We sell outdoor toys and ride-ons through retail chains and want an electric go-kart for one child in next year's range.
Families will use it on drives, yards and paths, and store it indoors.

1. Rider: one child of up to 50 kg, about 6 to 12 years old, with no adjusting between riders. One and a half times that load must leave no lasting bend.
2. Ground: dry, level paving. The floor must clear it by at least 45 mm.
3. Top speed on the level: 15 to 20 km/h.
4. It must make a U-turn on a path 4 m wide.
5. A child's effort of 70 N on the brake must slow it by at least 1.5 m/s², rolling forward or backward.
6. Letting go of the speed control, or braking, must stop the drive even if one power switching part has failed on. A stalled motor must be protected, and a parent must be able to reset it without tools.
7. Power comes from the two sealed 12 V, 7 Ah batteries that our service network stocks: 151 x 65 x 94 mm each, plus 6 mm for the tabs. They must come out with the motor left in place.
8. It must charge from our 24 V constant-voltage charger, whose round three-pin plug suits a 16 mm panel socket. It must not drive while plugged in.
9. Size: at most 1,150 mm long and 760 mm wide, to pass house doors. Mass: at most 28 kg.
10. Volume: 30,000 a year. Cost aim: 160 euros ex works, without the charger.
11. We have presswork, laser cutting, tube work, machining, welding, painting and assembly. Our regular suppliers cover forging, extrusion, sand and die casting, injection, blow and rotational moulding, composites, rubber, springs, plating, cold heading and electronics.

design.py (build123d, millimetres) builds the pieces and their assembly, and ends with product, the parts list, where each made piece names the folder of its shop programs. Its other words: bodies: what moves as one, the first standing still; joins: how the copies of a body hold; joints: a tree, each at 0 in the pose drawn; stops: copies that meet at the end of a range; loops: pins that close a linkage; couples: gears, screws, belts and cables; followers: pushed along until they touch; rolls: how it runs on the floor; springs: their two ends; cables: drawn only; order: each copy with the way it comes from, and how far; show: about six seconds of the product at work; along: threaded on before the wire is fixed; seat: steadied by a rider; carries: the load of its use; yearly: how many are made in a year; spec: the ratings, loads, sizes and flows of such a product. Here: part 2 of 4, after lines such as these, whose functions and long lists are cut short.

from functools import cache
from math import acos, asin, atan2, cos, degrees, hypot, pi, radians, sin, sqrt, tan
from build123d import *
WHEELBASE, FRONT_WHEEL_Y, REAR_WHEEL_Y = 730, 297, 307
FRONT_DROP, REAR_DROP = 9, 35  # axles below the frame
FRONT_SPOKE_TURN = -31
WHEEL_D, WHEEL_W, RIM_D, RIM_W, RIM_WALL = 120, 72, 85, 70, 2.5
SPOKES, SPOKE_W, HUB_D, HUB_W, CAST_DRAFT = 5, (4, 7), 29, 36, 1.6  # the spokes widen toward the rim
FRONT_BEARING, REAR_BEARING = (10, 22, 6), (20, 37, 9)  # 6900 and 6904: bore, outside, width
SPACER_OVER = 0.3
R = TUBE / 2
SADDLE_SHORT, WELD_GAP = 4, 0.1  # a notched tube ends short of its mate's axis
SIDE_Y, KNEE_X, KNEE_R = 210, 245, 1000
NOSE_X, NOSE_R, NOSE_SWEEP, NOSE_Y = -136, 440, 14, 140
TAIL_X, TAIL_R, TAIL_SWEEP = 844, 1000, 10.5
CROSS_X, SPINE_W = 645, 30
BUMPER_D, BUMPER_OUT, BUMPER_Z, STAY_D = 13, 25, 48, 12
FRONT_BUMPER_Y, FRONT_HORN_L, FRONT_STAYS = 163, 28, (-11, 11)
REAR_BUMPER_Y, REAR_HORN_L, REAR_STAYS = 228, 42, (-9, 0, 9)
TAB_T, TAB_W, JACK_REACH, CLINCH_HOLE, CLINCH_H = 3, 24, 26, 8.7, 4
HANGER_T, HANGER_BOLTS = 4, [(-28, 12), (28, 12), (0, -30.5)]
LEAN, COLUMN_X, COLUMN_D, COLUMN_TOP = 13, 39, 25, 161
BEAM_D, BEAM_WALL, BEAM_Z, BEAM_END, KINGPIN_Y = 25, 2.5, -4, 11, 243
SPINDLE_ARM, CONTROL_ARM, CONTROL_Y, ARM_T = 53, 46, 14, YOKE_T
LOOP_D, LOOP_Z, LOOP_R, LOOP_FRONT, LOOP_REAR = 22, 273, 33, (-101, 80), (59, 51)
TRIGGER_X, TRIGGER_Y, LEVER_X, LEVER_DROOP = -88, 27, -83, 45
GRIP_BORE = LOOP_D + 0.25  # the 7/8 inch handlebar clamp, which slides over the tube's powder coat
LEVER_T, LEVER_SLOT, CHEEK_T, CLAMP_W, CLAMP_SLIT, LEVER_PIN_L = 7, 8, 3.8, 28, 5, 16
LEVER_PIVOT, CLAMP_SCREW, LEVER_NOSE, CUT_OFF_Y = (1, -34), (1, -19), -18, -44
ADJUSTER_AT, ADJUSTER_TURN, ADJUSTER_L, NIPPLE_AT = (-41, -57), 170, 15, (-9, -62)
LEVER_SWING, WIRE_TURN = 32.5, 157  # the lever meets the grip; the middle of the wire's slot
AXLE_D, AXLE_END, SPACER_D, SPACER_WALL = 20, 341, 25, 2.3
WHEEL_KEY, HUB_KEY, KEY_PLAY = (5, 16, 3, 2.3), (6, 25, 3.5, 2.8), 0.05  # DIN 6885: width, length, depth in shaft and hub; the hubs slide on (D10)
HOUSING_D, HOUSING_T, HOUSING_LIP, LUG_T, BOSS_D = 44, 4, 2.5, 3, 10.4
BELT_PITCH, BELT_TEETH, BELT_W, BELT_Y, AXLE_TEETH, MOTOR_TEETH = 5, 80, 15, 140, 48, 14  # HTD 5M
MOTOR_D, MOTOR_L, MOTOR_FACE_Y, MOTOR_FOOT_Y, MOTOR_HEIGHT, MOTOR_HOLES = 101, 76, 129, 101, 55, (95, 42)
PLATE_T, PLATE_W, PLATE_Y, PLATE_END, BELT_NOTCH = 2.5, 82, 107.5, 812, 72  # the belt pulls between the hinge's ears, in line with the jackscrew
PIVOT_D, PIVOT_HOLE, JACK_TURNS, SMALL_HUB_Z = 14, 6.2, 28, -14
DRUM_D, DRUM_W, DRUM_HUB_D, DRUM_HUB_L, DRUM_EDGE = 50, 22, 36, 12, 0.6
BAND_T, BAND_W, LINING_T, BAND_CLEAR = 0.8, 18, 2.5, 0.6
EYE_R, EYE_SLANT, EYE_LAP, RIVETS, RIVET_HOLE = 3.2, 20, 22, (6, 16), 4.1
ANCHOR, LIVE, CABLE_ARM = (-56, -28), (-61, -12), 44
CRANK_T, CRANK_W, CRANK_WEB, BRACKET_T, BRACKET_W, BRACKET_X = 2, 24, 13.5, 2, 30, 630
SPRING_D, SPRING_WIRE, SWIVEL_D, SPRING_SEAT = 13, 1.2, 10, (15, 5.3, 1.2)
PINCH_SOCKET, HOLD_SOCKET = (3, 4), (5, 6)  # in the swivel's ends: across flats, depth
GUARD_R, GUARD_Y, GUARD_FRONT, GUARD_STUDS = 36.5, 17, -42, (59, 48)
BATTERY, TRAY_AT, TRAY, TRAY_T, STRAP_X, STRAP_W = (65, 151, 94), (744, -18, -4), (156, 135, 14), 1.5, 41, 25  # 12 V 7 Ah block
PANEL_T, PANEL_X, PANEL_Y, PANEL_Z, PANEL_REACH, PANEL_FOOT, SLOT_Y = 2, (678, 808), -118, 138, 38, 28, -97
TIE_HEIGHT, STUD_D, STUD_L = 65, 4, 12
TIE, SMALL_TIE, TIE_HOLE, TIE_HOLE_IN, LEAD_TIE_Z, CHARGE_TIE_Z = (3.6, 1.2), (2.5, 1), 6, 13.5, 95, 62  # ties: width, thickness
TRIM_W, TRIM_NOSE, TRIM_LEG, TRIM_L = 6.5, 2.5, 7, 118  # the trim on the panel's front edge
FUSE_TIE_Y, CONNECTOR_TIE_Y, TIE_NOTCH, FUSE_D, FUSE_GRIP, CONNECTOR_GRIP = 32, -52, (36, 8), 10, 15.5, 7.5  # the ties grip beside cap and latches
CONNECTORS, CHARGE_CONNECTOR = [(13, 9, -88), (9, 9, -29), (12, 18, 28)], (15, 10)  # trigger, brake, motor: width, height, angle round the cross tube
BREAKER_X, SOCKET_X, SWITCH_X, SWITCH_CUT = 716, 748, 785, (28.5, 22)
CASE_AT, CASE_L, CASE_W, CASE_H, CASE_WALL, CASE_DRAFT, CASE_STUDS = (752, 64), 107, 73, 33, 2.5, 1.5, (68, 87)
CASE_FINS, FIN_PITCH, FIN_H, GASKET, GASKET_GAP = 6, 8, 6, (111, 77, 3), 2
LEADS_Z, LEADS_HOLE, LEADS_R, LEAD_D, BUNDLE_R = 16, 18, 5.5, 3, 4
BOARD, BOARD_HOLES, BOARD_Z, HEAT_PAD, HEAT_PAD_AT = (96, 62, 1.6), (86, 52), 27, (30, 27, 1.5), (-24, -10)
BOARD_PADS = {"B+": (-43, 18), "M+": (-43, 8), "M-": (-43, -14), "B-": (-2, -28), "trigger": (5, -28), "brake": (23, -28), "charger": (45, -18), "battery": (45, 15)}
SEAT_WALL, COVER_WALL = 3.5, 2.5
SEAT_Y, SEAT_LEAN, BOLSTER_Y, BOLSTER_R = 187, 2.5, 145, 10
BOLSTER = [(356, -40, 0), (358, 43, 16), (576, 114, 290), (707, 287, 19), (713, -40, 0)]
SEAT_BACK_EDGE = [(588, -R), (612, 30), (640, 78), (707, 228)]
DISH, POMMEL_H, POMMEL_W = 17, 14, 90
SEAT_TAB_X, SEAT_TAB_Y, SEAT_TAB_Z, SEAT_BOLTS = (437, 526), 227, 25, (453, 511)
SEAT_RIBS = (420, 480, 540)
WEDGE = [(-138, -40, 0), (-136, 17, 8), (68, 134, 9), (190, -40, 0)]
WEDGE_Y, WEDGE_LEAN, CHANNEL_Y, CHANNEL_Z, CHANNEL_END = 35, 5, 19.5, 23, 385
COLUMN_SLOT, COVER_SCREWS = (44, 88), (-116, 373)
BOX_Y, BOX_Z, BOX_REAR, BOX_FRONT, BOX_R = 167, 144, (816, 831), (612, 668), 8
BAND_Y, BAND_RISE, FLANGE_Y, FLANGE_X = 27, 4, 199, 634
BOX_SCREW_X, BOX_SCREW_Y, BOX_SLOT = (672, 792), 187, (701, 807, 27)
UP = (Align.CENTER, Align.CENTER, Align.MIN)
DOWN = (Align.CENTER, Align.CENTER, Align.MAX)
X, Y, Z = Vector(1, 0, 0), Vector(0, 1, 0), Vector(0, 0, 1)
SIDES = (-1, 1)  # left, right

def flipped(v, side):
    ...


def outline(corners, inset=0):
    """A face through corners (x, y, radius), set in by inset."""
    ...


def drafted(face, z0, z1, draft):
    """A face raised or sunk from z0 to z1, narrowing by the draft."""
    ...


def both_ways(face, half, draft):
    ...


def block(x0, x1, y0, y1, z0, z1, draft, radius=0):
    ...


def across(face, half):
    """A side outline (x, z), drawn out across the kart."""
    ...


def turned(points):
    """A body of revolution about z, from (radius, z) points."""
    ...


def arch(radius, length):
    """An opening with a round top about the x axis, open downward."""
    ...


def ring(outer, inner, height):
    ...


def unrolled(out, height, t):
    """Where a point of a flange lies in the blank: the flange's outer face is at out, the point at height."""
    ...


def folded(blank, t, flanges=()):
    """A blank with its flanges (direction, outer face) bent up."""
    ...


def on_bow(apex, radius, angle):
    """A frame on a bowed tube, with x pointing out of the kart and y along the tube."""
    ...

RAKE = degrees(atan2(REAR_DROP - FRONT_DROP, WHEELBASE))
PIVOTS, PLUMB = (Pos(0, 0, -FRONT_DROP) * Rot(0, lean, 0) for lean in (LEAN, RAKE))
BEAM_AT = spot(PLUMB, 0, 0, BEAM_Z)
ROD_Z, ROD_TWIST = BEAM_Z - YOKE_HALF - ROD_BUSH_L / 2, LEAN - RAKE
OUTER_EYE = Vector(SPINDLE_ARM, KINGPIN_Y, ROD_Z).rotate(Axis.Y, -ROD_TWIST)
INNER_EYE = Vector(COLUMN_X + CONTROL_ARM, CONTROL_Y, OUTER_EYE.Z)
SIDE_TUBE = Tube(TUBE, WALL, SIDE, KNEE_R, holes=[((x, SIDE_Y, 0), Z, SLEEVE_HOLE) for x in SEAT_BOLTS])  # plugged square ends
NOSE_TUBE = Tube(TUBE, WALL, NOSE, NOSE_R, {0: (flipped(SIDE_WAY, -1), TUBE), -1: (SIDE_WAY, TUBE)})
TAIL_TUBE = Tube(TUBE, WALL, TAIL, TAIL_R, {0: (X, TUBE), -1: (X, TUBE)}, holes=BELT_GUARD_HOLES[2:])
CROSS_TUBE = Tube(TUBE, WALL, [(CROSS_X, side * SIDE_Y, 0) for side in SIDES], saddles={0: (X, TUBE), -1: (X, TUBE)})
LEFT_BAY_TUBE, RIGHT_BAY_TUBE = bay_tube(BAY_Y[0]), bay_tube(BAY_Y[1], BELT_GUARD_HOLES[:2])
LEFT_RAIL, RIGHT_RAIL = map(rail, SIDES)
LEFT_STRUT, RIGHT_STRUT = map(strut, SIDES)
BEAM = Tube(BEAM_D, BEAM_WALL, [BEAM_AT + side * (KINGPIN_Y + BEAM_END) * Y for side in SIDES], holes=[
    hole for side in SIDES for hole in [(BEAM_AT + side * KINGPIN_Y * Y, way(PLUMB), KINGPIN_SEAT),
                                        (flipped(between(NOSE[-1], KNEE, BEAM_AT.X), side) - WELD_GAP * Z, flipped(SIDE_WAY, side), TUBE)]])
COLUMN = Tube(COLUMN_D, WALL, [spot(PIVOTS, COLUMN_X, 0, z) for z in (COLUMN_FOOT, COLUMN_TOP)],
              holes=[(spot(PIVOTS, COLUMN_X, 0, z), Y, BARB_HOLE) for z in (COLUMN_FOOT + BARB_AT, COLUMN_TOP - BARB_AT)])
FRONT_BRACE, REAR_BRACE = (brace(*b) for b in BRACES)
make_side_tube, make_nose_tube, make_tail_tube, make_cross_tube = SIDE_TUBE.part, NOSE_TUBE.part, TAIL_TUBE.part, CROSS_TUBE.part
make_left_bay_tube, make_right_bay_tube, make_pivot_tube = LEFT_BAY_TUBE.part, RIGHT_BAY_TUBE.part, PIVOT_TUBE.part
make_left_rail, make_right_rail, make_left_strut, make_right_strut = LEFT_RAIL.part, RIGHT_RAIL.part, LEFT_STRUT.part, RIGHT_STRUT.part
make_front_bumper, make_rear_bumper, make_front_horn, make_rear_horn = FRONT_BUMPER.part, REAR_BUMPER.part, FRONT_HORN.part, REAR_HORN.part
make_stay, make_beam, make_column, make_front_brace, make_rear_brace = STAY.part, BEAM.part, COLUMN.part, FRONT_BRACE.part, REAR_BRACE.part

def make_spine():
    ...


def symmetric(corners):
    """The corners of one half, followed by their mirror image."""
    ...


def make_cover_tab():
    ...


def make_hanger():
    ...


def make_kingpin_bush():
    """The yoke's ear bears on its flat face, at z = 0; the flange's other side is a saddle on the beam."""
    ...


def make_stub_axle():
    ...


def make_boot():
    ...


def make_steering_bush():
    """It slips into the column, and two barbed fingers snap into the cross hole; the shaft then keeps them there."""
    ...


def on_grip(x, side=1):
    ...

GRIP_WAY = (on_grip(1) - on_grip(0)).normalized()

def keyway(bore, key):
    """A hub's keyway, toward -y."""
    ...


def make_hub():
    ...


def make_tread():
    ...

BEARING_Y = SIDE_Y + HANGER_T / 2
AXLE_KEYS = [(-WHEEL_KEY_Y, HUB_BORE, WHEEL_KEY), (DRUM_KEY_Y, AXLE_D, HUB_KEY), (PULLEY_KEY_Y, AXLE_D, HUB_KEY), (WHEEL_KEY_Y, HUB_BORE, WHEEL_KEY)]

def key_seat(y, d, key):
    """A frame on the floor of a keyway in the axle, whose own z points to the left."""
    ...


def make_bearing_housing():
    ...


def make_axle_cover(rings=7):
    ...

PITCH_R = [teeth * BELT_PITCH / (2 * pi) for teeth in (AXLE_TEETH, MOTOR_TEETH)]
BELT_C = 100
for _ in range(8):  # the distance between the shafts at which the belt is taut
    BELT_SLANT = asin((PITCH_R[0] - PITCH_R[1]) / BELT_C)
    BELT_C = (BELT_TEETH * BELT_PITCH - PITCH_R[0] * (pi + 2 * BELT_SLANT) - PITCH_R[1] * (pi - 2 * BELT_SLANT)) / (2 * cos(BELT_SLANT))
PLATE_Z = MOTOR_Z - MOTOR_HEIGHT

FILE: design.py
# ---------------------------------------------------------------- band brake
def make_drum():
    with BuildPart() as drum:
        Cylinder(DRUM_D / 2, DRUM_W)
        with Locations((0, 0, -DRUM_W / 2)):
            Cylinder(DRUM_HUB_D / 2, DRUM_HUB_L, align=DOWN)
        chamfer([face.outer_wire().edge() for face in drum.faces().filter_by(Plane.XY).sort_by(Axis.Z)[:2]], DRUM_EDGE)
        Hole(AXLE_D / 2)
        add(keyway(AXLE_D, HUB_KEY), mode=Mode.SUBTRACT)
        with Locations(Plane((0, 0, -(DRUM_W + DRUM_HUB_L) / 2), z_dir=-Y)):
            Cylinder(2.5, DRUM_D, align=UP, mode=Mode.SUBTRACT)  # M5
    return drum.part


BAND_R = DRUM_D / 2 + BAND_CLEAR + LINING_T
BAND_MIDDLE = BAND_R + BAND_T / 2

BAND_ENDS = [degrees(atan2(y, x) % (2 * pi) + side * acos(BAND_MIDDLE / hypot(x, y))) for (x, y), side in ((ANCHOR, 1), (LIVE, -1))]
BAND_WRAP = 360 + BAND_ENDS[1] - BAND_ENDS[0]
EYES = [Pos(ANCHOR) * Rot(0, 0, BAND_ENDS[0] + 90), Pos(LIVE) * Rot(0, 0, BAND_ENDS[1] - 90)]  # at the pins, with x along the band
EYE_MIDDLE = EYE_R + BAND_T / 2
EYE_RAMP = (EYE_MIDDLE * (2 * cos(radians(EYE_SLANT)) - 1) - BAND_T) / sin(radians(EYE_SLANT))
LAP_X = 2 * EYE_MIDDLE * sin(radians(EYE_SLANT)) + EYE_RAMP * cos(radians(EYE_SLANT))
BAND_RUNS = [sqrt(x**2 + y**2 - BAND_MIDDLE**2) - LAP_X for x, y in (ANCHOR, LIVE)]
RIVET_PLACES = [Pos(LAP_X + x, 1.5 * BAND_T) * Rot(-90, 0, 0) for x in RIVETS]


def curved_strip(radius, t, start, turn):
    section = Plane.XZ * Pos(radius + t / 2, 0) * Face.make_rect(t, BAND_W)
    return Rot(0, 0, start) * Solid.revolve(section, turn, Axis.Z)


def make_band():
    with BuildPart() as band:
        add(curved_strip(BAND_R, BAND_T, BAND_ENDS[0], BAND_WRAP))
        for eye, run in zip(EYES, BAND_RUNS):
            with Locations(eye * Pos(LAP_X + run / 2, 0)):
                Box(run, BAND_T, BAND_W)
            with Locations(*[eye * place for place in RIVET_PLACES]):
                Cylinder(RIVET_HOLE / 2, 3 * BAND_T, align=DOWN, mode=Mode.SUBTRACT)
    return band.part


def make_band_eye():
    """A strap round a pin, with an end of the band riveted between its legs."""
    with BuildPart() as eye:
        with BuildLine() as path:
            line = Line((LAP_X + EYE_LAP, BAND_T), (LAP_X, BAND_T))
            line = JernArc(line @ 1, line % 1, EYE_MIDDLE, -EYE_SLANT)
            line = PolarLine(line @ 1, EYE_RAMP, 180 - EYE_SLANT)
            JernArc(line @ 1, line % 1, EYE_MIDDLE, 90 + EYE_SLANT)
        with BuildSketch(Plane.YZ.offset(LAP_X + EYE_LAP)), Locations((BAND_T, 0)):
            Rectangle(BAND_T, BAND_W)
        sweep(path=path.line)
        mirror(about=Plane.XZ)
        with Locations(*RIVET_PLACES):
            Hole(RIVET_HOLE / 2)
    return eye.part


def make_lining():
    return curved_strip(BAND_R - LINING_T, LINING_T, BAND_ENDS[0], BAND_WRAP)


CRANK_FLANGES = [(90, CRANK_W / 2), (270, CRANK_W / 2)]


def crank_blank():
    """The web about the hole for the wire's tail, with x down the cheeks: they carry the swivel, the live pin and the pivot."""
    leg = lambda reach: unrolled(CRANK_W / 2, reach, CRANK_T)
    live, pivot = (CABLE_ARM + ANCHOR[1] - LIVE[1], leg(CRANK_WEB + ANCHOR[0] - LIVE[0])), (CABLE_ARM, leg(CRANK_WEB))
    with BuildSketch() as blank:
        add(outline(symmetric([(-9, leg(CRANK_WEB + 9), 8), (live[0], live[1] + 8, 12), (CABLE_ARM + 7.5, pivot[1] + 7, 6), (CABLE_ARM + 7.5, leg(5.5), 6), (8.5, leg(5.5), 1.2)])))
        Circle(2.5, mode=Mode.SUBTRACT)
        for (x, y), size in (((0, pivot[1]), SWIVEL_D + 0.2), (live, 6), (pivot, 6.2)):
            with Locations((x, y), (x, -y)):
                Circle(size / 2, mode=Mode.SUBTRACT)
    return blank.sketch


def make_crank():
    return folded(crank_blank(), CRANK_T, CRANK_FLANGES)


BRACKET_FLANGES = [(90, BRACKET_W / 2), (270, BRACKET_W / 2)]
CABLE_Z = ANCHOR[1] + CABLE_ARM - REAR_DROP
BRACKET_REACH = WHEELBASE + ANCHOR[0] - BRACKET_X
SPRING_L = BRACKET_REACH - SWIVEL_D / 2 - SPRING_SEAT[2] - BRACKET_T
BRAKE_SWING = LEVER_SWING * (Vector(NIPPLE_AT) - Vector(LEVER_PIVOT)).length / CABLE_ARM
BRAKE_GRIP = BAND_CLEAR * BAND_WRAP / (Vector(LIVE) - Vector(ANCHOR)).length  # a new lining grips here; the rest of the swing is for stretch and wear


def brake_bracket_blank():
    """The web about the adjuster's nut, with x downward. The cheeks lie under the spine's walls, wrap the cross tube and keep the swivel in."""
    leg = lambda reach: unrolled(BRACKET_W / 2, reach, BRACKET_T)
    top, saddle, pin = CABLE_Z + R + WELD_GAP, leg(CROSS_X + R + WELD_GAP - BRACKET_X), leg(BRACKET_REACH)
    with BuildSketch() as blank:
        add(outline(symmetric([(top, saddle, R), (top - R - 2, saddle, 1.5), (top - R - 2, saddle + 8, 3), (top - 2, saddle + 8, 3), (top - 2, pin + 9, 6),
                               (CABLE_ARM + 9, pin + 9, 7), (CABLE_ARM + 9, pin - 9, 6), (16, leg(7), 3)])))
        Circle(CLINCH_HOLE / 2, mode=Mode.SUBTRACT)
        with Locations(*[(x, side * pin) for x in (0, CABLE_ARM) for side in SIDES]):  # for the swivel's two keys, and for the anchor pin
            Circle(3.1, mode=Mode.SUBTRACT)
    return blank.sketch


def make_brake_bracket():
    return folded(brake_bracket_blank(), BRACKET_T, BRACKET_FLANGES)


def make_return_spring():
    return ring(SPRING_D, SPRING_D - 2 * SPRING_WIRE, SPRING_L)


GUARD_AXLE = REAR_DROP + TRAY_AT[2]


def guard_body(inset=0):
    """It hangs under the tray, with z downward, and is open toward the bracket."""
    low = GUARD_AXLE + GUARD_R
    side = outline([(-70, -10, 0), (GUARD_R + 1.5, -10, 0), (GUARD_R, low, GUARD_R - 1), (-70, low, 0)], inset)
    return across(side, 2 * GUARD_Y) & block(GUARD_FRONT - 4 * inset, 60, inset - GUARD_Y, GUARD_Y - inset, -inset, low + 5, 1)


def guard_slot():
    """Room for the axle and the drum's hub."""
    return Pos(0, 0, GUARD_AXLE) * Rot(0, 0, 90) * arch(DRUM_HUB_D / 2 + 2.5, 100)


def make_brake_guard():
    x, y = (size / 2 + 7 for size in GUARD_STUDS)
    with BuildPart() as guard:
        add([guard_body(), block(-x, x, -y, y, 0, COVER_WALL, 2, 5)])
        add([guard_body(COVER_WALL), guard_slot()], mode=Mode.SUBTRACT)
        with GridLocations(*GUARD_STUDS, 2, 2):
            Hole(STUD_D / 2 + 0.4)
    return guard.part


def wire_slot():
    """A fan in one face of the lever, in which the wire swings."""
    return Pos(NIPPLE_AT) * Rot(0, 0, WIRE_TURN) * drafted(outline([(0, -1.1, 0), (16, -5.4, 0), (16, 5.4, 0), (0, 1.1, 0)]), LEVER_T / 2, -1, 3)


def lever_casting():
    corners = [(-5, -26, 5), (LEVER_NOSE, -40, 3), (LEVER_NOSE, -66, 4), (9, -73, 14), (42, -56, 22), (88, -74, 6), (88, -89, 3), (97, -86, 4), (97, -67, 12), (43, -42, 26),
               (20, -51, 20), (8, -52, 3), (9, -27, 6)]
    with BuildPart() as lever:
        add(both_ways(outline(corners), LEVER_T / 2, 3))
        fillet([edge for face in lever.faces().filter_by(Plane.XY) for edge in face.edges()], 1.5)
        add(wire_slot(), mode=Mode.SUBTRACT)
    return lever.part


def make_lever():
    with BuildPart() as lever:
        add(lever_casting())
        with Locations(LEVER_PIVOT, NIPPLE_AT):
            Hole(3.1)
    return lever.part


BRACKET_HALF = LEVER_SLOT / 2 + CHEEK_T


def lever_bracket_body():
    outer = LOOP_D / 2 + CHEEK_T
    corners = [(-CLAMP_W / 2, 0, 0), (-CLAMP_W / 2, -26, 2), (-33, -26, 2), (-33, -49, 1), (-39.6, -49, 1), (-42.5, -65.5, 2), (-14, -65.5, 8), (4, -50, 4), (CLAMP_W / 2, -20, 20), (CLAMP_W / 2, 0, 0)]
    with BuildPart() as body:
        Cylinder(outer, CLAMP_W, rotation=(0, 90, 0))
        add(both_ways(outline([(x * CLAMP_W / 2, y * 20, 0) for x, y in ((-1, -1), (1, -1), (1, 1), (-1, 1))]), outer + 1, 1), mode=Mode.INTERSECT)
        add(both_ways(outline(corners), BRACKET_HALF, 1))
    return body.part


def lever_bracket_room():
    """The slot for the lever, with its rest, and the clamp's slit and bore: all open to the rear."""
    slot = [(-10.5, -23, 0), (-10.5, -29.5, 0), (-26, -30, 0), (-26, -49.5, 0), (LEVER_NOSE, -50, 0), (LEVER_NOSE, -53, 0), (-31.2, -53.5, 0), (-33.9, -69, 0), (30, -71, 0), (30, -22, 0)]
    slit = [(-20, -5, 0), (-20, -25.5, 0), (30, -26.5, 0), (30, -4, 0)]
    relief = [(-20, -24, 0), *slit[1:3], (30, -23, 0)]  # it frees one lug from its cheek, so the clamp closes and the lever's slot doesn't
    with BuildPart() as room:
        for corners, half in ((slot, LEVER_SLOT / 2), (slit, CLAMP_SLIT / 2)):
            with BuildSketch(Plane.XZ) as taper:
                Polygon((-45, 0.3 - half), (30, -half - 0.4), (30, half + 0.4), (-45, half - 0.3), align=None)
            add(extrude(taper.sketch, 80, mode=Mode.PRIVATE) & extrude(outline(corners), 10, both=True, mode=Mode.PRIVATE))
        extrude(outline(relief), 10)
        with Locations((5, 0, 0)):
            Cone(LOOP_D / 2 - 1.3, LOOP_D / 2, 50, rotation=(0, 90, 0))
    return room.part


ADJUSTER = Pos(*ADJUSTER_AT) * Rot(0, 0, ADJUSTER_TURN) * Rot(0, 90, 0)
CUT_OFF = Pos(-33, CUT_OFF_Y) * Rot(0, -90, 0)

def make_lever_bracket():
    with BuildPart() as bracket:
        add(lever_bracket_body())
        add(lever_bracket_room(), mode=Mode.SUBTRACT)
        Cylinder(GRIP_BORE / 2, 2 * CLAMP_W, rotation=(0, 90, 0), mode=Mode.SUBTRACT)
        for at, size in ((LEVER_PIVOT, 6.1), (CLAMP_SCREW, 5.5)):
            with Locations(at):
                Hole(size / 2)
        with Locations(ADJUSTER, CUT_OFF):
            Cylinder(3, 20, mode=Mode.SUBTRACT)  # M6
    return bracket.part


# ---------------------------------------------------------------- controller
def case_body(inset=0):
    x, y = CASE_L / 2 - inset, CASE_W / 2 - inset
    with BuildPart() as body:
        add(block(-x, x, -y, y, GASKET_GAP, CASE_H - inset, CASE_DRAFT, 6 - inset))
        fillet(body.faces().sort_by(Axis.Z)[-1].edges(), 3.5 - inset)
    return body.part


def case_casting():
    """A finned tub. Its rim presses into the gasket until the four feet stand on the panel."""
    floor, lug = CASE_H - CASE_WALL, 5.5
    (x, y), (length, width, thick) = HEAT_PAD_AT, HEAT_PAD
    with BuildPart() as case:
        add(case_body())
        with GridLocations(CASE_STUDS[0], 0, 2, 1):
            add(block(-lug, lug, -CASE_STUDS[1] / 2 - lug, CASE_STUDS[1] / 2 + lug, GASKET_GAP, GASKET_GAP + CASE_WALL, 3, lug - 0.5))
        add(case_body(CASE_WALL), mode=Mode.SUBTRACT)
        with GridLocations(0, FIN_PITCH, 1, CASE_FINS):
            add(block(8 - CASE_L / 2, CASE_L / 2 - 8, -1.3, 1.3, CASE_H, CASE_H + FIN_H, 4))
        fillet([edge for wire in case.faces().filter_by_position(Axis.Z, CASE_H - 0.1, CASE_H + 0.1).filter_by(Plane.XY)[0].inner_wires() for edge in wire.edges()], 0.8)
        add(block(x - length / 2 - 1, x + length / 2 + 1, -y - width / 2 - 1, -y + width / 2 + 1, floor, BOARD_Z + 0.8 * thick, 5, 2))  # it squeezes the heat pad by a fifth
        with GridLocations(*BOARD_HOLES, 2, 2):
            add(turned([(0, BOARD_Z), (3.2, BOARD_Z), (3.5, floor + 1), (3.2, CASE_H + 3), (0, CASE_H + 3)]))
        with GridLocations(*CASE_STUDS, 2, 2):
            Cone(4.3, 4.5, GASKET_GAP, align=UP)
            Cone(2.6, 2.35, GASKET_GAP + CASE_WALL, align=UP, mode=Mode.SUBTRACT)
    return case.part


LEADS_IN = Pos(-CASE_L / 2, 0, GASKET_GAP) * Rot(0, CASE_DRAFT, 0) * Pos(0, 0, LEADS_Z - GASKET_GAP) * Rot(0, -90, 0)  # on the front wall, z outward
BOARD_TAP = 6


def make_controller_case():
    with BuildPart() as case:
        add(case_casting())
        with Locations(LEADS_IN):
            Cylinder(LEADS_HOLE / 2, 2 * CASE_WALL + 1, mode=Mode.SUBTRACT)
        with Locations((0, 0, BOARD_Z)), GridLocations(*BOARD_HOLES, 2, 2):
            Cylinder(1.5, BOARD_TAP, align=UP, mode=Mode.SUBTRACT)  # M3, blind
    return case.part


def make_gasket():
    """A sheet of closed-cell foam, stuck to the panel, that shuts the whole mouth of the case."""
    with BuildPart() as gasket:
        with BuildSketch():
            RectangleRounded(*GASKET[:2], 8)
        extrude(amount=GASKET[2])
    return gasket.part

def make_board():
    with BuildPart() as board:
        Box(*BOARD, align=UP)
        with GridLocations(*BOARD_HOLES, 2, 2):
            Hole(1.6)
        with Locations(*[BOARD_PADS[lead] for lead in ("B+", "B-", "M+", "M-")]):
            Hole(1.05)
    return board.part


# ---------------------------------------------------------------- seat and covers; a body set in by its wall is the room inside
def pan_section(y, inset):
    dish = DISH * (max(abs(y) - 70, 0) / 80) ** 2
    pommel = POMMEL_H * cos(pi * min(abs(y) / POMMEL_W, 0.5)) ** 2
    corners = [(358, -40, 0), (360, 35 + 0.3 * dish + pommel, 14), (415, 41 + 0.8 * dish + pommel, 120), (485, 35 + dish, 180), (600 - 0.7 * dish, 37 + dish, 100), (703, 322 - 0.75 * dish, 17), (710, -40, 0)]
    return (Pos(0, y, 0) * (Plane.XZ * outline(corners, inset))).outer_wire()


@cache
def seat_body(inset=0):
    low, high, rise = -60, 300, tan(radians(SEAT_LEAN))
    with BuildPart() as side:
        add(across(outline(BOLSTER, inset), SEAT_Y + 10))
        with BuildSketch(Plane.YZ):
            Polygon((BOLSTER_Y + inset, low), (SEAT_Y - inset - (low + R) * rise, low), (SEAT_Y - inset - (high + R) * rise, high), (BOLSTER_Y + inset + 6, high), align=None)
        extrude(amount=800, mode=Mode.INTERSECT)
        walls = side.faces().sort_by(SortBy.AREA)[-2:]
        fillet([e for wall in walls for e in wall.edges() if e.bounding_box().max.Z > -R], BOLSTER_R - inset)
    with BuildPart() as tab:
        add(block(SEAT_TAB_X[0] + inset - 1, SEAT_TAB_X[1] - inset + 1, SEAT_Y - 25, SEAT_TAB_Y - inset + 1, -40, SEAT_TAB_Z - inset, 2, 8 - inset))
        fillet(tab.faces().sort_by(Axis.Z)[-1].edges(), 5 - inset)
    with BuildPart() as body:
        add(Solid.make_loft([pan_section(y, inset) for y in range(-165, 166, 15)]))
        for part in (side.part, tab.part):
            add([part, part.mirror(Plane.XZ)])
    return body.part


def seat_side():
    """All that lies above the seat's edge."""
    return across(outline([(300, -R, 0), *[(x, z, 0) for x, z in SEAT_BACK_EDGE], (760, SEAT_BACK_EDGE[-1][1], 0), (760, 320, 0), (300, 320, 0)]), 300)


def seat_openings():
    """Room for the side tubes and the steering cover."""
    return [*[Pos(sum(SEAT_TAB_X) / 2, side * SIDE_Y, 0) * arch(R, 110) for side in SIDES], block(345, 370, -CHANNEL_Y - 2, CHANNEL_Y + 2, -40, CHANNEL_Z + 1, 1)]


def seat_props():
    """Ribs that rest on the spine, and a boss at each bolt."""
    ribs = [block(x - 1.4, x + 1.4, -BOLSTER_Y - 4, BOLSTER_Y + 4, 70, R, 0.5) for x in SEAT_RIBS]
    return ribs + [Pos(x, side * SIDE_Y, 6) * Solid.make_cone(7.2, 7.5, SEAT_TAB_Z - 7) for x in SEAT_BOLTS for side in SIDES]


def seat_holes():
    """The sleeve nuts run right through, so the screws tighten on steel."""
    hole = Solid.make_cone(4.75, 4.5, SEAT_TAB_Z)
    return [Pos(x, side * SIDE_Y, 0) * hole for x in SEAT_BOLTS for side in SIDES]


def make_seat():
    with BuildPart() as seat:
        add(seat_body())
        add(seat_body(SEAT_WALL).cut(*seat_props()), mode=Mode.SUBTRACT)
        add(seat_openings() + seat_holes(), mode=Mode.SUBTRACT)
        add(seat_side(), mode=Mode.INTERSECT)
    return seat.part


def steering_cover_body(inset=0):
    half = WEDGE_Y - inset + 50 * tan(radians(WEDGE_LEAN))
    with BuildPart() as wedge:
        add(across(outline(WEDGE, inset), 2 * WEDGE_Y))
        add(block(-300, 400, -half, half, -50 - R, 150, WEDGE_LEAN), mode=Mode.INTERSECT)
        walls = wedge.faces().filter_by(lambda f: abs(f.normal_at().Y) > 0.9)
        fillet([e for wall in walls for e in wall.edges() if e.bounding_box().max.Z > -R], 5 - inset)
    with BuildPart() as body:
        add(block(130, CHANNEL_END + 20, inset - CHANNEL_Y - 1, CHANNEL_Y + 1 - inset, -40, CHANNEL_Z - inset, 2))
        fillet(body.faces().sort_by(Axis.Z)[-1].edges().filter_by(Axis.X), 13 - inset)
        add(wedge.part)
    return body.part


def steering_cover_side():
    return across(outline([(-200, -R, 0), (CHANNEL_END + 1, -R, 0), (CHANNEL_END, CHANNEL_Z + 1, 0), (CHANNEL_END, 200, 0), (-200, 200, 0)]), 100)


def steering_cover_openings():
    """Room for the beam and the nose tube."""
    return [Pos(at) * Rot(0, 0, 90) * arch(radius, 100) for at, radius in ((BEAM_AT, BEAM_D / 2 + 2.5), ((NOSE_X, 0, -0.5), R + 2.5))]


def screw_wells(inset=0):
    """A well at each end brings a screw down to the spine."""
    return [Pos(x, 0, R + inset) * Solid.make_cone(7 - inset, 7.6 - inset, 30) for x in COVER_SCREWS]


def steering_cover_holes():
    slot = outline(symmetric([(COLUMN_SLOT[0], 14, 10), (COLUMN_SLOT[1], 14, 13)]))
    return [Pos(0, 0, 90) * Solid.extrude(slot, 60 * Z), *screw_wells(COVER_WALL), *[Pos(x, 0, R) * Solid.make_cylinder(2.25, 5) for x in COVER_SCREWS]]


def make_steering_cover():
    with BuildPart() as cover:
        add(steering_cover_body())
        add(steering_cover_body(COVER_WALL).cut(*screw_wells()), mode=Mode.SUBTRACT)
        add(steering_cover_openings() + steering_cover_holes(), mode=Mode.SUBTRACT)
        add(steering_cover_side(), mode=Mode.INTERSECT)
    return cover.part


def box_shape(inset):
    """A drafted box with a bowed rear and a leaning front, open below the frame's top."""
    half, corner, middle = BOX_Y - inset + 0.7, BOX_REAR[0] - inset + 0.7, BOX_REAR[1] - inset + 0.7
    lean = atan2(BOX_FRONT[1] - BOX_FRONT[0], BOX_Z - R)
    with BuildPart() as box:
        with BuildSketch(Plane.XY.offset(-R)):
            with BuildLine():
                Polyline((corner, half), (500, half), (500, -half), (corner, -half))
                ThreePointArc((corner, -half), (middle, 0), (corner, half))
            make_face()
        extrude(amount=BOX_Z + R - inset, taper=2)
        split(bisect_by=Plane((BOX_FRONT[0] + inset / cos(lean), 0, R), z_dir=(cos(lean), 0, -sin(lean))))
        fillet(box.edges().filter_by(lambda e: e.bounding_box().max.Z > 0), BOX_R - inset)
    return box.part


def motor_cover_body(inset=0):
    with BuildPart() as body:
        add(box_shape(inset - BAND_RISE))
        add(block(500, 900, inset - BAND_Y, BAND_Y - inset, -20, 160, 1), mode=Mode.INTERSECT)
        add(box_shape(inset))
    return body.part


def motor_cover_openings():
    """The cables come in at the front."""
    return [block(590, 640, -40, 40, -R, 40, 2)]


def motor_cover_holes():
    slot = block(BOX_SLOT[0], BOX_SLOT[1], SLOT_Y - BOX_SLOT[2] / 2, SLOT_Y + BOX_SLOT[2] / 2, BOX_Z - 4, BOX_Z + 1, 0, 3)
    return [slot, *[Pos(x, side * BOX_SCREW_Y, R) * Solid.make_cylinder(3.3, COVER_WALL) for x in BOX_SCREW_X for side in SIDES]]


def make_motor_cover():
    with BuildPart() as cover:
        add(motor_cover_body())
        add(block(FLANGE_X, BOX_REAR[0] - 4, -FLANGE_Y, FLANGE_Y, R, R + COVER_WALL, 2, 6))
        add([motor_cover_body(COVER_WALL), *motor_cover_openings(), *motor_cover_holes()], mode=Mode.SUBTRACT)
        split(bisect_by=Plane.XY.offset(R))
    return cover.part


# ---------------------------------------------------------------- bought parts
def screw(d, length, head, socket=0, flats=0):
    """head: (radius, height) points over the bearing face."""
    with BuildPart() as part:
        add(turned([(0, -length), (d * 0.4, -length), (d / 2, d * 0.1 - length), (d / 2, 0), *head, (0, head[-1][1])]))
        if socket:
            with BuildSketch(Plane.XY.offset(head[-1][1])):
                RegularPolygon(socket / 2, 6, major_radius=False)
            extrude(amount=-head[-1][1] / 2, mode=Mode.SUBTRACT)
        if flats:
            with BuildSketch():
                RegularPolygon(flats / 2, 6, major_radius=False)
            extrude(amount=head[-1][1])
    return part.part


def cap_screw(d, length):
    r = {5: 4.25, 6: 5}[d]
    return screw(d, length, [(r, 0), (r, d - 0.5), (r - 0.4, d)], socket=d - 1)


def pan_screw(d, length, across, height):
    with BuildPart() as part:
        add(screw(d, length, [(across / 2, 0), (across / 2, height * 0.55), (across / 3, height)]))
        with Locations((0, 0, height)), PolarLocations(0, 2, angular_range=180):
            Box(across / 2, across / 8, height, mode=Mode.SUBTRACT)
    return part.part


def nut(d, flats, height, collar=0):
    with BuildPart() as part:
        with BuildSketch():
            RegularPolygon(flats / 2, 6, major_radius=False)
        extrude(amount=height)
        if collar:
            with Locations((0, 0, height)):
                Cone(flats * 0.47, flats * 0.4, collar, align=UP)
        Hole(d / 2)
    return part.part


def button_screw(d, length):
    r, h = {5: 4.75, 6: 5.25}[d], 0.55 * d
    return screw(d, length, [(r, 0), (r, 0.15 * h), (0.9 * r, 0.42 * h), (0.69 * r, 0.76 * h), (0.46 * r, h)], socket=d - 2)


def clinch_nut():
    return Part() + turned([(3, -0.9), (CLINCH_HOLE / 2, -0.9), (CLINCH_HOLE / 2, 0), (5.5, 0), (5.5, CLINCH_H), (3, CLINCH_H)])


def rivet(grip):
    dome = [(2, 0), (3.5, 0), (3, 1.2), (1.8, 2.1), (0, 2.4)]
    return Part() + turned(dome + [(r, -grip - z) for r, z in dome[::-1]])


def grommet(hole, t, flange, openings):
    """hole and openings: faces; the sheet lies below z = 0."""
    with BuildPart() as part:
        for z in (0, -t - flange):
            extrude(Pos(0, 0, z) * Face(hole.outer_wire().offset_2d(2.5)), flange, Z)
        extrude(hole, t, -Z)
        extrude(openings, 5, both=True, mode=Mode.SUBTRACT)
    return part.part


LEAD_PLACES = dict(zip(BOARD_PADS, PolarLocations(LEADS_R, len(BOARD_PADS)).local_locations))
CONNECTOR_L = 36


def connector(width, height):
    """A plug latched in its socket, along x."""
    with BuildPart() as part:
        Box(CONNECTOR_L, width - 2, height - 2)
        Box(CONNECTOR_L / 2, width, height)
        with Locations((0, 0, height / 2)):
            Box(12, 4, 1.5, align=UP)
    return part.part


def fuse_holder():
    with BuildPart() as part:
        Cylinder(FUSE_D / 2, CONNECTOR_L, rotation=(0, 90, 0))
        Box(26, 12, 24, align=UP)
    return part.part


def swivel():
    """The wire passes along x, and a screw in one end pinches it with a pad. A second key holds the barrel by a socket in its other, solid end."""
    with BuildPart() as part:
        Cylinder(SWIVEL_D / 2, CRANK_W + 1)
        Cylinder(1, SWIVEL_D, rotation=(0, 90, 0), mode=Mode.SUBTRACT)
        for end, (flats, depth) in ((Plane.XY, PINCH_SOCKET), (Plane.YX, HOLD_SOCKET)):
            with BuildSketch(end.offset((CRANK_W + 1) / 2)):
                RegularPolygon(flats / 2, 6, major_radius=False)
            extrude(amount=-depth, mode=Mode.SUBTRACT)
    return part.part


def cable_tie(bundle, toward, width, thick):
    """Drawn tight round the bundle's outline, with its head toward a point outside."""
    at, toward = bundle.face().closest_points(toward)
    with BuildPart() as part:
        with BuildSketch():
            offset(bundle, thick)
            add(bundle, mode=Mode.SUBTRACT)
        extrude(amount=width / 2, both=True)
        with Locations(Plane(at, x_dir=toward - at, z_dir=Z).location * Pos(2.5, 0)):
            Box(4.4, width + 2 * thick, width + 2 * thick)
    return part.part


def hull(*shapes):
    return make_hull([edge for shape in shapes for edge in shape.edges()])


def trim_outline():
    """About the middle of the panel's front edge, with the wall toward +x and the batteries toward +y."""
    return outline(symmetric([(-TRIM_NOSE, TRIM_W / 2, 3), (TRIM_LEG, TRIM_W / 2, 0.8)]))


def edge_trim():
    """A rubber U, pushed over the panel's sheared edge; two ties keep it on."""
    with BuildPart() as part:
        with BuildSketch():
            add(trim_outline())
            Rectangle(TRIM_LEG, PANEL_T, align=(Align.MIN, Align.CENTER), mode=Mode.SUBTRACT)
        extrude(amount=TRIM_L / 2, both=True)
    return part.part


def panel_bundle(held):
    """What a tie round the trim and through a hole in the panel goes round."""
    return hull(held, trim_outline(), Rectangle(TIE_HOLE_IN - TIE_HOLE / 2 + 0.7, PANEL_T, align=(Align.MIN, Align.CENTER)))


def shoulder_screw(shoulder):
    with BuildPart() as part:
        add(screw(5, shoulder + 9.5, [(5, 0), (5, 4), (4.5, 4.5)], socket=3))
        Cylinder(2.99, shoulder, align=DOWN)
    return part.part


def set_screw(d, length):
    with BuildPart() as part:
        Cylinder(d / 2, length, align=DOWN)
        with BuildSketch():
            RegularPolygon(d / 4, 6, major_radius=False)
        extrude(amount=-2, mode=Mode.SUBTRACT)
    return part.part


def sleeve_nut(length):
    with BuildPart() as part:
        add(screw(8, length, [(8.5, 0), (8.5, 1), (7.5, 2)], socket=4))
        with Locations((0, 0, -3)):
            Cylinder(3, length, align=DOWN, mode=Mode.SUBTRACT)
    return part.part


def key(width, length, *depths):
    with BuildPart() as part:
        with BuildSketch():
            SlotOverall(length, width)
        extrude(amount=width)
    return part.part


def bearing(bore, outside, width):
    """The inner ring, and the outer ring with its sunken shields."""
    inner, race, r = bore / 2 + 2.25, outside / 2 - 2, outside / 2
    shields = [(inner + 0.05, 0.3), (race, 0.3), (race, 0), (r, 0)]
    return ring(2 * inner, bore, width), Part() + turned(shields + [(x, width - z) for x, z in shields[::-1]])


def plug(d, wall):
    bore = d / 2 - wall
    ribs = [p for z in (-1.5, -3.3, -5.1) for p in [(bore - 0.8, z), (bore + 0.2, z), (bore - 0.8, z - 0.9)]]
    return Part() + turned([(0, 1.5), (d / 2 - 1, 1.5), (d / 2, 0.8), (d / 2, 0), (bore - 0.8, 0), *ribs, (bore - 1.8, -6), (bore - 1.8, 0), (0, 0)])


def pulley(teeth, bore, hub_d, hub_z, screw_d, key=None):
    """HTD 5M, flanged, about the middle of its teeth. The hub lies about hub_z, its set screw toward -y."""
    tips, face = teeth * BELT_PITCH / (2 * pi) - 0.57, BELT_W + 2
    with BuildPart() as part:
        with BuildSketch():
            Circle(tips)
            with PolarLocations(tips, teeth, start_angle=90):
                SlotOverall(4.4, 3.2, mode=Mode.SUBTRACT)
        extrude(amount=face / 2, both=True)
        with Locations(*[(0, 0, side * (face / 2 + 0.75)) for side in SIDES]):
            Cylinder(tips + 3, 1.5)
        with Locations((0, 0, hub_z)):
            Cylinder(hub_d / 2, 2 * (abs(hub_z) - face / 2 - 1.5))
        Hole(bore / 2)
        with Locations(Plane((0, 0, hub_z), z_dir=-Y)):
            Cylinder(screw_d / 2, hub_d, align=UP, mode=Mode.SUBTRACT)
        if key:
            add(keyway(bore, key), mode=Mode.SUBTRACT)
    return part.part


def on_belt(s, out):
    """The point s along the pitch line from the bottom of the axle pulley, and out beyond it."""
    (big, small), run = PITCH_R, BELT_C * cos(BELT_SLANT)
    side, s = (1, s) if s <= BELT_TEETH * BELT_PITCH / 2 else (-1, BELT_TEETH * BELT_PITCH - s)
    wrap = big * (pi / 2 + BELT_SLANT)
    radius, centre, along = (big, 0, max(s - wrap, 0)) if s < wrap + run else (small, BELT_C, 0)
    angle = min(s, wrap) / big + max(s - wrap - run, 0) / small
    return side * ((radius + out) * sin(angle) + along * cos(angle)), centre - (radius + out) * cos(angle) + along * sin(angle)


def belt():
    tooth = [(-1.5, -0.55), (-1.3, -1.7), (-0.6, -2.5), (0.6, -2.5), (1.3, -1.7), (1.5, -0.55)]
    places = lambda form: Wire.make_polygon([on_belt((k * BELT_PITCH + u) % (BELT_TEETH * BELT_PITCH), out) for k in range(BELT_TEETH) for u, out in form])
    with BuildPart() as part:
        extrude(Face(places([(-1.25, 1.2), (1.25, 1.2)]), [places(tooth)]), BELT_W / 2, both=True)
    return part.part


MOTOR_SHAFT_L = BELT_Y - SMALL_HUB_Z + 4 - MOTOR_FACE_Y


def motor():
    """Its front face is at z = 0, the shaft points to -z."""
    r, foot = MOTOR_D / 2, MOTOR_FACE_Y - MOTOR_FOOT_Y
    with BuildPart() as part:
        add(turned([(4.05, 0), (r - 3, 0), (r, 3), (r, MOTOR_L - 3), (r - 3, MOTOR_L), (0, MOTOR_L), (0, 20), (4.05, 20)]))
        with Locations((0, 3 - MOTOR_HEIGHT, foot)):
            Box(MOTOR_HOLES[0] + 16, 6, MOTOR_HOLES[1] + 13)
        with Locations(Plane((0, -MOTOR_HEIGHT, foot), x_dir=X, z_dir=Y)), GridLocations(*MOTOR_HOLES, 2, 2):
            Cylinder(3, 6, align=UP, mode=Mode.SUBTRACT)
    return part.part


def motor_shaft():
    with BuildPart() as part:
        add(turned([(0, 20), (4, 20), (4, -MOTOR_SHAFT_L), (0, -MOTOR_SHAFT_L)]))
        with Locations((0, -4, -1)):
            Box(8, 2, MOTOR_SHAFT_L, align=DOWN, mode=Mode.SUBTRACT)  # flat for the set screw
    return part.part


TERMINAL = (22, 62, BATTERY[2] + 6)


def battery():
    with BuildPart() as part:
        Box(*BATTERY, align=UP)
        fillet(part.edges(), 2.5)
        with Locations(*[(side * TERMINAL[0], TERMINAL[1], BATTERY[2]) for side in SIDES]):
            Box(6.3, 0.8, TERMINAL[2] - BATTERY[2], align=UP)
    return part.part


def strap():
    height = BATTERY[2] + TRAY_T
    with BuildPart() as part:
        with BuildSketch(Plane.YZ), Locations((0, height / 2)):
            RectangleRounded(2 * BATTERY[0] + 2.4, height + 2.4, 3)
            RectangleRounded(2 * BATTERY[0], height, 1.8, mode=Mode.SUBTRACT)
        extrude(amount=STRAP_W / 2, both=True)
    return part.part

def switch_housing():
    length, width = SWITCH_CUT
    with BuildPart() as part:
        Box(31, 25, 2.2, align=UP)
        Box(length - 0.3, width - 0.3, 17, align=DOWN)
        for side in SIDES:
            with Locations((side * length / 2, 0, -PANEL_T)):
                Box(1, 9, 5, align=DOWN)  # snaps
        with Locations((0, 0, -5.6)):
            Box(length - 2.3, width - 1.7, 10, align=UP, mode=Mode.SUBTRACT)
        with Locations((0, 0, 1.1)):
            Cylinder(0.65, width - 0.8, rotation=(90, 0, 0), mode=Mode.SUBTRACT)
        with Locations((0, 0, -17), (10, 0, -17)):
            Box(0.8, 6.3, 9, align=DOWN)
    return part.part


def switch_rocker():
    with BuildPart() as part:
        with BuildSketch(Plane.XZ):
            Polygon((-12.4, -2), (12.4, -2), (12.4, 3.2), (0, 1.4), (-12.4, 3.2), align=None)
        extrude(amount=SWITCH_CUT[1] / 2 - 1, both=True)
        Cylinder(0.6, SWITCH_CUT[1] - 0.9, rotation=(90, 0, 0))
    return part.part


def socket():
    """Three pins in an M16 x 1 barrel; the back of the panel lies at z = 0."""
    with BuildPart() as part:
        add(turned([(0, -7.5), (8, -7.5), (8, -2.5), (9.5, -2.5), (9.5, 0), (8, 0), (8, 11.5), (6.6, 11.5), (6.6, 1), (0, 1)]))
        with Locations((0, 0, -12)), PolarLocations(3.8, 3, start_angle=30):
            Cylinder(1, 21.5, align=UP)
    return part.part


def socket_cap():
    return Part() + turned([(0, 11.5), (7.6, 11.5), (7.6, 5.5), (10, 5.5), (10, 11.5), (12.5, 11.5), (12.5, 13), (11, 14.5), (0, 15)])


def breaker():
    with BuildPart() as part:
        Box(14, 26, 22, align=DOWN)
        add(turned([(0, 0), (5.5, 0), (5.5, 7), (3.2, 7), (3.2, 10), (0, 10)]))
        with Locations((0, -8, -22), (0, 8, -22)):
            Box(6.3, 0.8, 8, align=DOWN)
    return part.part


def adjuster():
    """A hollow M6 screw, right in, with its lock ring; the cable's sheath ends in its head."""
    return Part() + turned([(1.25, -ADJUSTER_L), (3, -ADJUSTER_L), (3, 0), (6, 0), (6, 4), (3, 4), (3, 6), (5.5, 6), (4.5, 18), (2.6, 18), (2.6, 9), (1.25, 9)])


def cut_off_switch():
    return Part() + turned([(0, 5), (3.8, 5), (3.8, 0), (3, 0), (3, -12), (1.55, -12), (1.55, -4), (0, -4)])


TRIGGER_W, PADDLE_W, PADDLE_TURN = 20, 12, 38
TRIGGER_SCREW = Pos(LOOP_D / 2 + 5, 0, -TRIGGER_W / 2) * Rot(0, 90, 0)


def trigger_housing():
    with BuildPart() as part:
        with BuildSketch():
            Circle(25)
            Polygon((-18, -12), (-6, -48), (6, -48), (18, -12), align=None)  # the cable leaves below
            add(outline([(-17, 14, 0), (17, 14, 0), (18, 31, 3), (0, 37, 45), (-18, 31, 3)]))  # charge lamps
        extrude(amount=-TRIGGER_W)
        fillet(part.faces().filter_by(Plane.XY).edges(), 2)
        with Locations((0, -10.5, 0)), PolarLocations(45, 7, start_angle=72, angular_range=42):  # grooves across the lamps' hood
            Cylinder(1, TRIGGER_W, align=DOWN, mode=Mode.SUBTRACT)
        Cylinder(14.5, 1.5, align=UP)
        Hole(GRIP_BORE / 2)
        with Locations(TRIGGER_SCREW):
            Cylinder(2, 30, mode=Mode.SUBTRACT)
    return part.part


def trigger_paddle():
    with BuildPart() as part:
        Cylinder(21, PADDLE_W, align=DOWN)
        with BuildSketch(Plane.XZ.rotated((0, 0, PADDLE_TURN))):
            Polygon((18, -8), (50, -8), (50, 8), (30, 8), (27, 0), (18, 0), align=None)
        extrude(amount=3, both=True)
        fillet(part.edges().filter_by(Axis.Z).group_by(Axis.X)[-1], 2)
        Hole(LOOP_D / 2 + 0.2)
    return part.part


# ---------------------------------------------------------------- places in the kart
FLIP = Rot(180, 0, 0)
CHASSIS = Pos(0, 0, WHEEL_D / 2) * Rot(0, -RAKE, 0) * Pos(0, 0, FRONT_DROP)
HALVES = {-1: CHASSIS * FLIP, 1: CHASSIS}

HORNS = [CHASSIS * Pos(0, 0, 2 * BUMPER_Z) * FLIP, CHASSIS]
STEER, FRONT = CHASSIS * PIVOTS, CHASSIS * PLUMB
HELM = STEER * Pos(COLUMN_X, 0, 0)
AXLE = CHASSIS * Pos(WHEELBASE, 0, -REAR_DROP) * Rot(90, 0, 0)
MOTOR = AXLE * Pos(0, BELT_C, -MOTOR_FACE_Y)
PLATE = CHASSIS * Pos(WHEELBASE, PLATE_Y, PLATE_Z) * FLIP
JACK = CHASSIS * on_bow(TAIL_X, -TAIL_R, degrees(asin(BELT_Y / (TAIL_R - R - JACK_REACH)))) * Pos(-R - JACK_REACH - WELD_GAP, 0, -TAB_T / 2)
BRAKE = CHASSIS * Pos(BRACKET_X, 0, CABLE_Z) * Rot(0, 90, 0)
REAR_ADJUSTER = BRAKE * FLIP * Pos(0, 0, CLINCH_H)
CRANK = BRAKE * Pos(0, 0, BRACKET_REACH + CRANK_WEB) * FLIP
SWIVEL = AXLE * Pos(ANCHOR) * Pos(0, CABLE_ARM)
GUARD = CHASSIS * Pos(WHEELBASE, 0, TRAY_AT[2]) * FLIP
BELT_GUARD = CHASSIS * Pos(WHEELBASE, BELT_Y, -R) * FLIP
BAND_RIVETS = [AXLE * eye * place for eye in EYES for place in RIVET_PLACES]
LEVER = HELM * Pos(on_grip(LEVER_X, -1)) * Rot(0, 0, GRIP_WAY.get_angle(X)) * Rot(LEVER_DROOP, 0, 0)
TRIGGER = HELM * Pos(TRIGGER_X, TRIGGER_Y, LOOP_Z) * Rot(90, 0, 0)
CASE = CHASSIS * Pos(CASE_AT[0], PANEL_Y, CASE_AT[1]) * Rot(90, 0, 0)
CIRCUIT = CASE * Pos(0, 0, BOARD_Z) * FLIP
LEADS = CASE * LEADS_IN
FUSE_TIE, CONNECTOR_TIE = (CHASSIS * Pos(CROSS_X, y, 0) * Rot(90, 0, 0) for y in (FUSE_TIE_Y, CONNECTOR_TIE_Y))  # on the cross tube's axis, z to the left
FUSE_SEAT, CONNECTOR_SEATS = Pos(0, R + FUSE_D / 2), [Rot(0, 0, -turn) * Pos(0, R + height / 2) for _, height, turn in CONNECTORS]
ALONG_TIE = Plane((0, 0, 0), x_dir=Z, z_dir=Y).location
FUSE = FUSE_TIE * FUSE_SEAT * ALONG_TIE * Pos(FUSE_GRIP, 0)
TRIGGER_PLUG, BRAKE_PLUG, MOTOR_PLUG = (CONNECTOR_TIE * seat * ALONG_TIE * Pos(CONNECTOR_GRIP, 0) for seat in CONNECTOR_SEATS)
TRIM, LEAD_TIE, CHARGE_TIE = (CHASSIS * Pos(PANEL_X[0], PANEL_Y + PANEL_T / 2, z) for z in ((R + PANEL_Z) / 2, LEAD_TIE_Z, CHARGE_TIE_Z))
LEAD_SEAT, CHARGE_SEAT = (Pos(TRIM_LEG / 2, y) for y in (-(TRIM_W + LEAD_D) / 2 - BUNDLE_R, (TRIM_W + CHARGE_CONNECTOR[1]) / 2))  # on the trim's two legs
CHARGE_PLUG = CHARGE_TIE * CHARGE_SEAT * ALONG_TIE * Rot(0, 0, 180) * Pos(CONNECTOR_GRIP, 0)
BREAKER, SOCKET = (CHASSIS * Pos(x, SLOT_Y, PANEL_Z - PANEL_T) for x in (BREAKER_X, SOCKET_X))
SWITCH = CHASSIS * Pos(SWITCH_X, SLOT_Y, PANEL_Z)
BATTERIES = [CHASSIS * Pos(TRAY_AT) * Pos(0, side * BATTERY[0] / 2, TRAY_T) * Rot(0, 0, 90) for side in SIDES]
KINGPINS = [FRONT * Pos(0, side * KINGPIN_Y, BEAM_Z) for side in SIDES]
RODS = [STEER * Plane(flipped(OUTER_EYE + INNER_EYE, side) / 2, x_dir=flipped(OUTER_EYE - INNER_EYE, side), z_dir=Z).location for side in SIDES]
ROD_PINS = [FRONT * Pos(SPINDLE_ARM, side * KINGPIN_Y, ROD_Z) * FLIP for side in SIDES] + [STEER * Pos(flipped(INNER_EYE, side)) * FLIP for side in SIDES]
SEAT_PINS = [CHASSIS * Pos(x, side * SIDE_Y, 0) for side in SIDES for x in SEAT_BOLTS]
TABS = [CHASSIS * Pos(x, side * BOX_SCREW_Y, R) * Rot(0, 0, side * 90) for side in SIDES for x in BOX_SCREW_X]
STAYS = [CHASSIS * on_bow(NOSE_X, NOSE_R, a) for a in FRONT_STAYS] + [CHASSIS * on_bow(TAIL_X, -TAIL_R, a) for a in REAR_STAYS]


def outward(axle, y):
    """A place on the left and one on the right of an axle, with z pointing out of the kart."""
    return [axle * Rot(0, turn, 0) * Pos(0, 0, y) for turn in (0, 180)]


def front(y):
    return outward(FRONT * Rot(90, 0, 0) * Rot(0, 0, FRONT_SPOKE_TURN), y)


def rear(y):
    return outward(AXLE, y)


def hanger_bolts(y):
    return [place * Pos(bolt) for place in rear(y) for bolt in HANGER_BOLTS]


def grid(size):
    return GridLocations(*size, 2, 2).local_locations


def tube_ends(tube):
    return [tube.place * FLIP, tube.place * Plane(tube.points[-1], z_dir=tube.points[-1] - tube.points[-2]).location]


if __name__ == "__main__":
    side_tube, front_horn, rear_horn, stay, cover_tab, hanger = make_side_tube(), make_front_horn(), make_rear_horn(), make_stay(), make_cover_tab(), make_hanger()
    hub, tread, stub, boot, bush = make_hub(), make_tread(), make_stub_axle(), make_boot(), make_steering_bush()
    housing, axle_cover, cell = make_bearing_housing(), make_axle_cover(), battery()
    front_inner, front_outer = bearing(*FRONT_BEARING)
    rear_inner, rear_outer = bearing(*REAR_BEARING)
    lock_nut_4, lock_nut_5, lock_nut_6, lock_nut_8, washer = nut(4, 7, 3.2, 1.8), nut(5, 8, 4.7, 1.5), nut(6, 10, 5.2, 1.8), nut(8, 13, 6.8, 2.4), ring(12, 6.4, 1.6)
    short_screw, clinch, small_washer, kingpin_bush = button_screw(6, 12), clinch_nut(), ring(10, 5.3, 1), make_kingpin_bush()
    guard_studs, case_studs = [GUARD * place for place in grid(GUARD_STUDS)], [CASE * place for place in grid(CASE_STUDS)]
    stud = turned([(0, 0), (STUD_D / 2, 0), (STUD_D / 2, STUD_L - 0.5), (STUD_D / 2 - 0.45, STUD_L), (0, STUD_L)])
    front_top = FRONT_WHEEL_Y + HUB_W / 2 + SPACER_OVER
    wheels, seats = front(FRONT_WHEEL_Y) + rear(REAR_WHEEL_Y), front(FRONT_WHEEL_Y - HUB_W / 2) + front(front_top - FRONT_BEARING[2])
    lever_pin, anchor_pin = LEVER * Pos(*LEVER_PIVOT, BRACKET_HALF), AXLE * Pos(*ANCHOR, BRACKET_W / 2)
    keys = [AXLE * key_seat(*k) for k in AXLE_KEYS]
    hub_top, key_top, lugs_top = HUB_W / 2, AXLE_D / 2 - HUB_KEY[2] + HUB_KEY[0], BEARING_Y + HOUSING_T + LUG_T
    assembly = Compound(children=[
        *[HALVES[side] * SIDE_TUBE.place * side_tube for side in SIDES],  # Side tube
        CHASSIS * NOSE_TUBE.place * make_nose_tube(),  # Nose tube-1
        CHASSIS * TAIL_TUBE.place * make_tail_tube(),  # Tail tube-1
        CHASSIS * CROSS_TUBE.place * make_cross_tube(),  # Cross tube-1
        CHASSIS * LEFT_BAY_TUBE.place * make_left_bay_tube(),  # Left bay tube-1
        CHASSIS * RIGHT_BAY_TUBE.place * make_right_bay_tube(),  # Right bay tube-1
        CHASSIS * make_spine(),  # Spine-1
        CHASSIS * BEAM.place * make_beam(),  # Beam-1
        CHASSIS * COLUMN.place * make_column(),  # Column-1
        CHASSIS * FRONT_BRACE.place * make_front_brace(),  # Front brace-1
        CHASSIS * REAR_BRACE.place * make_rear_brace(),  # Rear brace-1
        CHASSIS * LEFT_RAIL.place * make_left_rail(),  # Left rail-1
        CHASSIS * RIGHT_RAIL.place * make_right_rail(),  # Right rail-1
        CHASSIS * LEFT_STRUT.place * make_left_strut(),  # Left strut-1
        CHASSIS * RIGHT_STRUT.place * make_right_strut(),  # Right strut-1
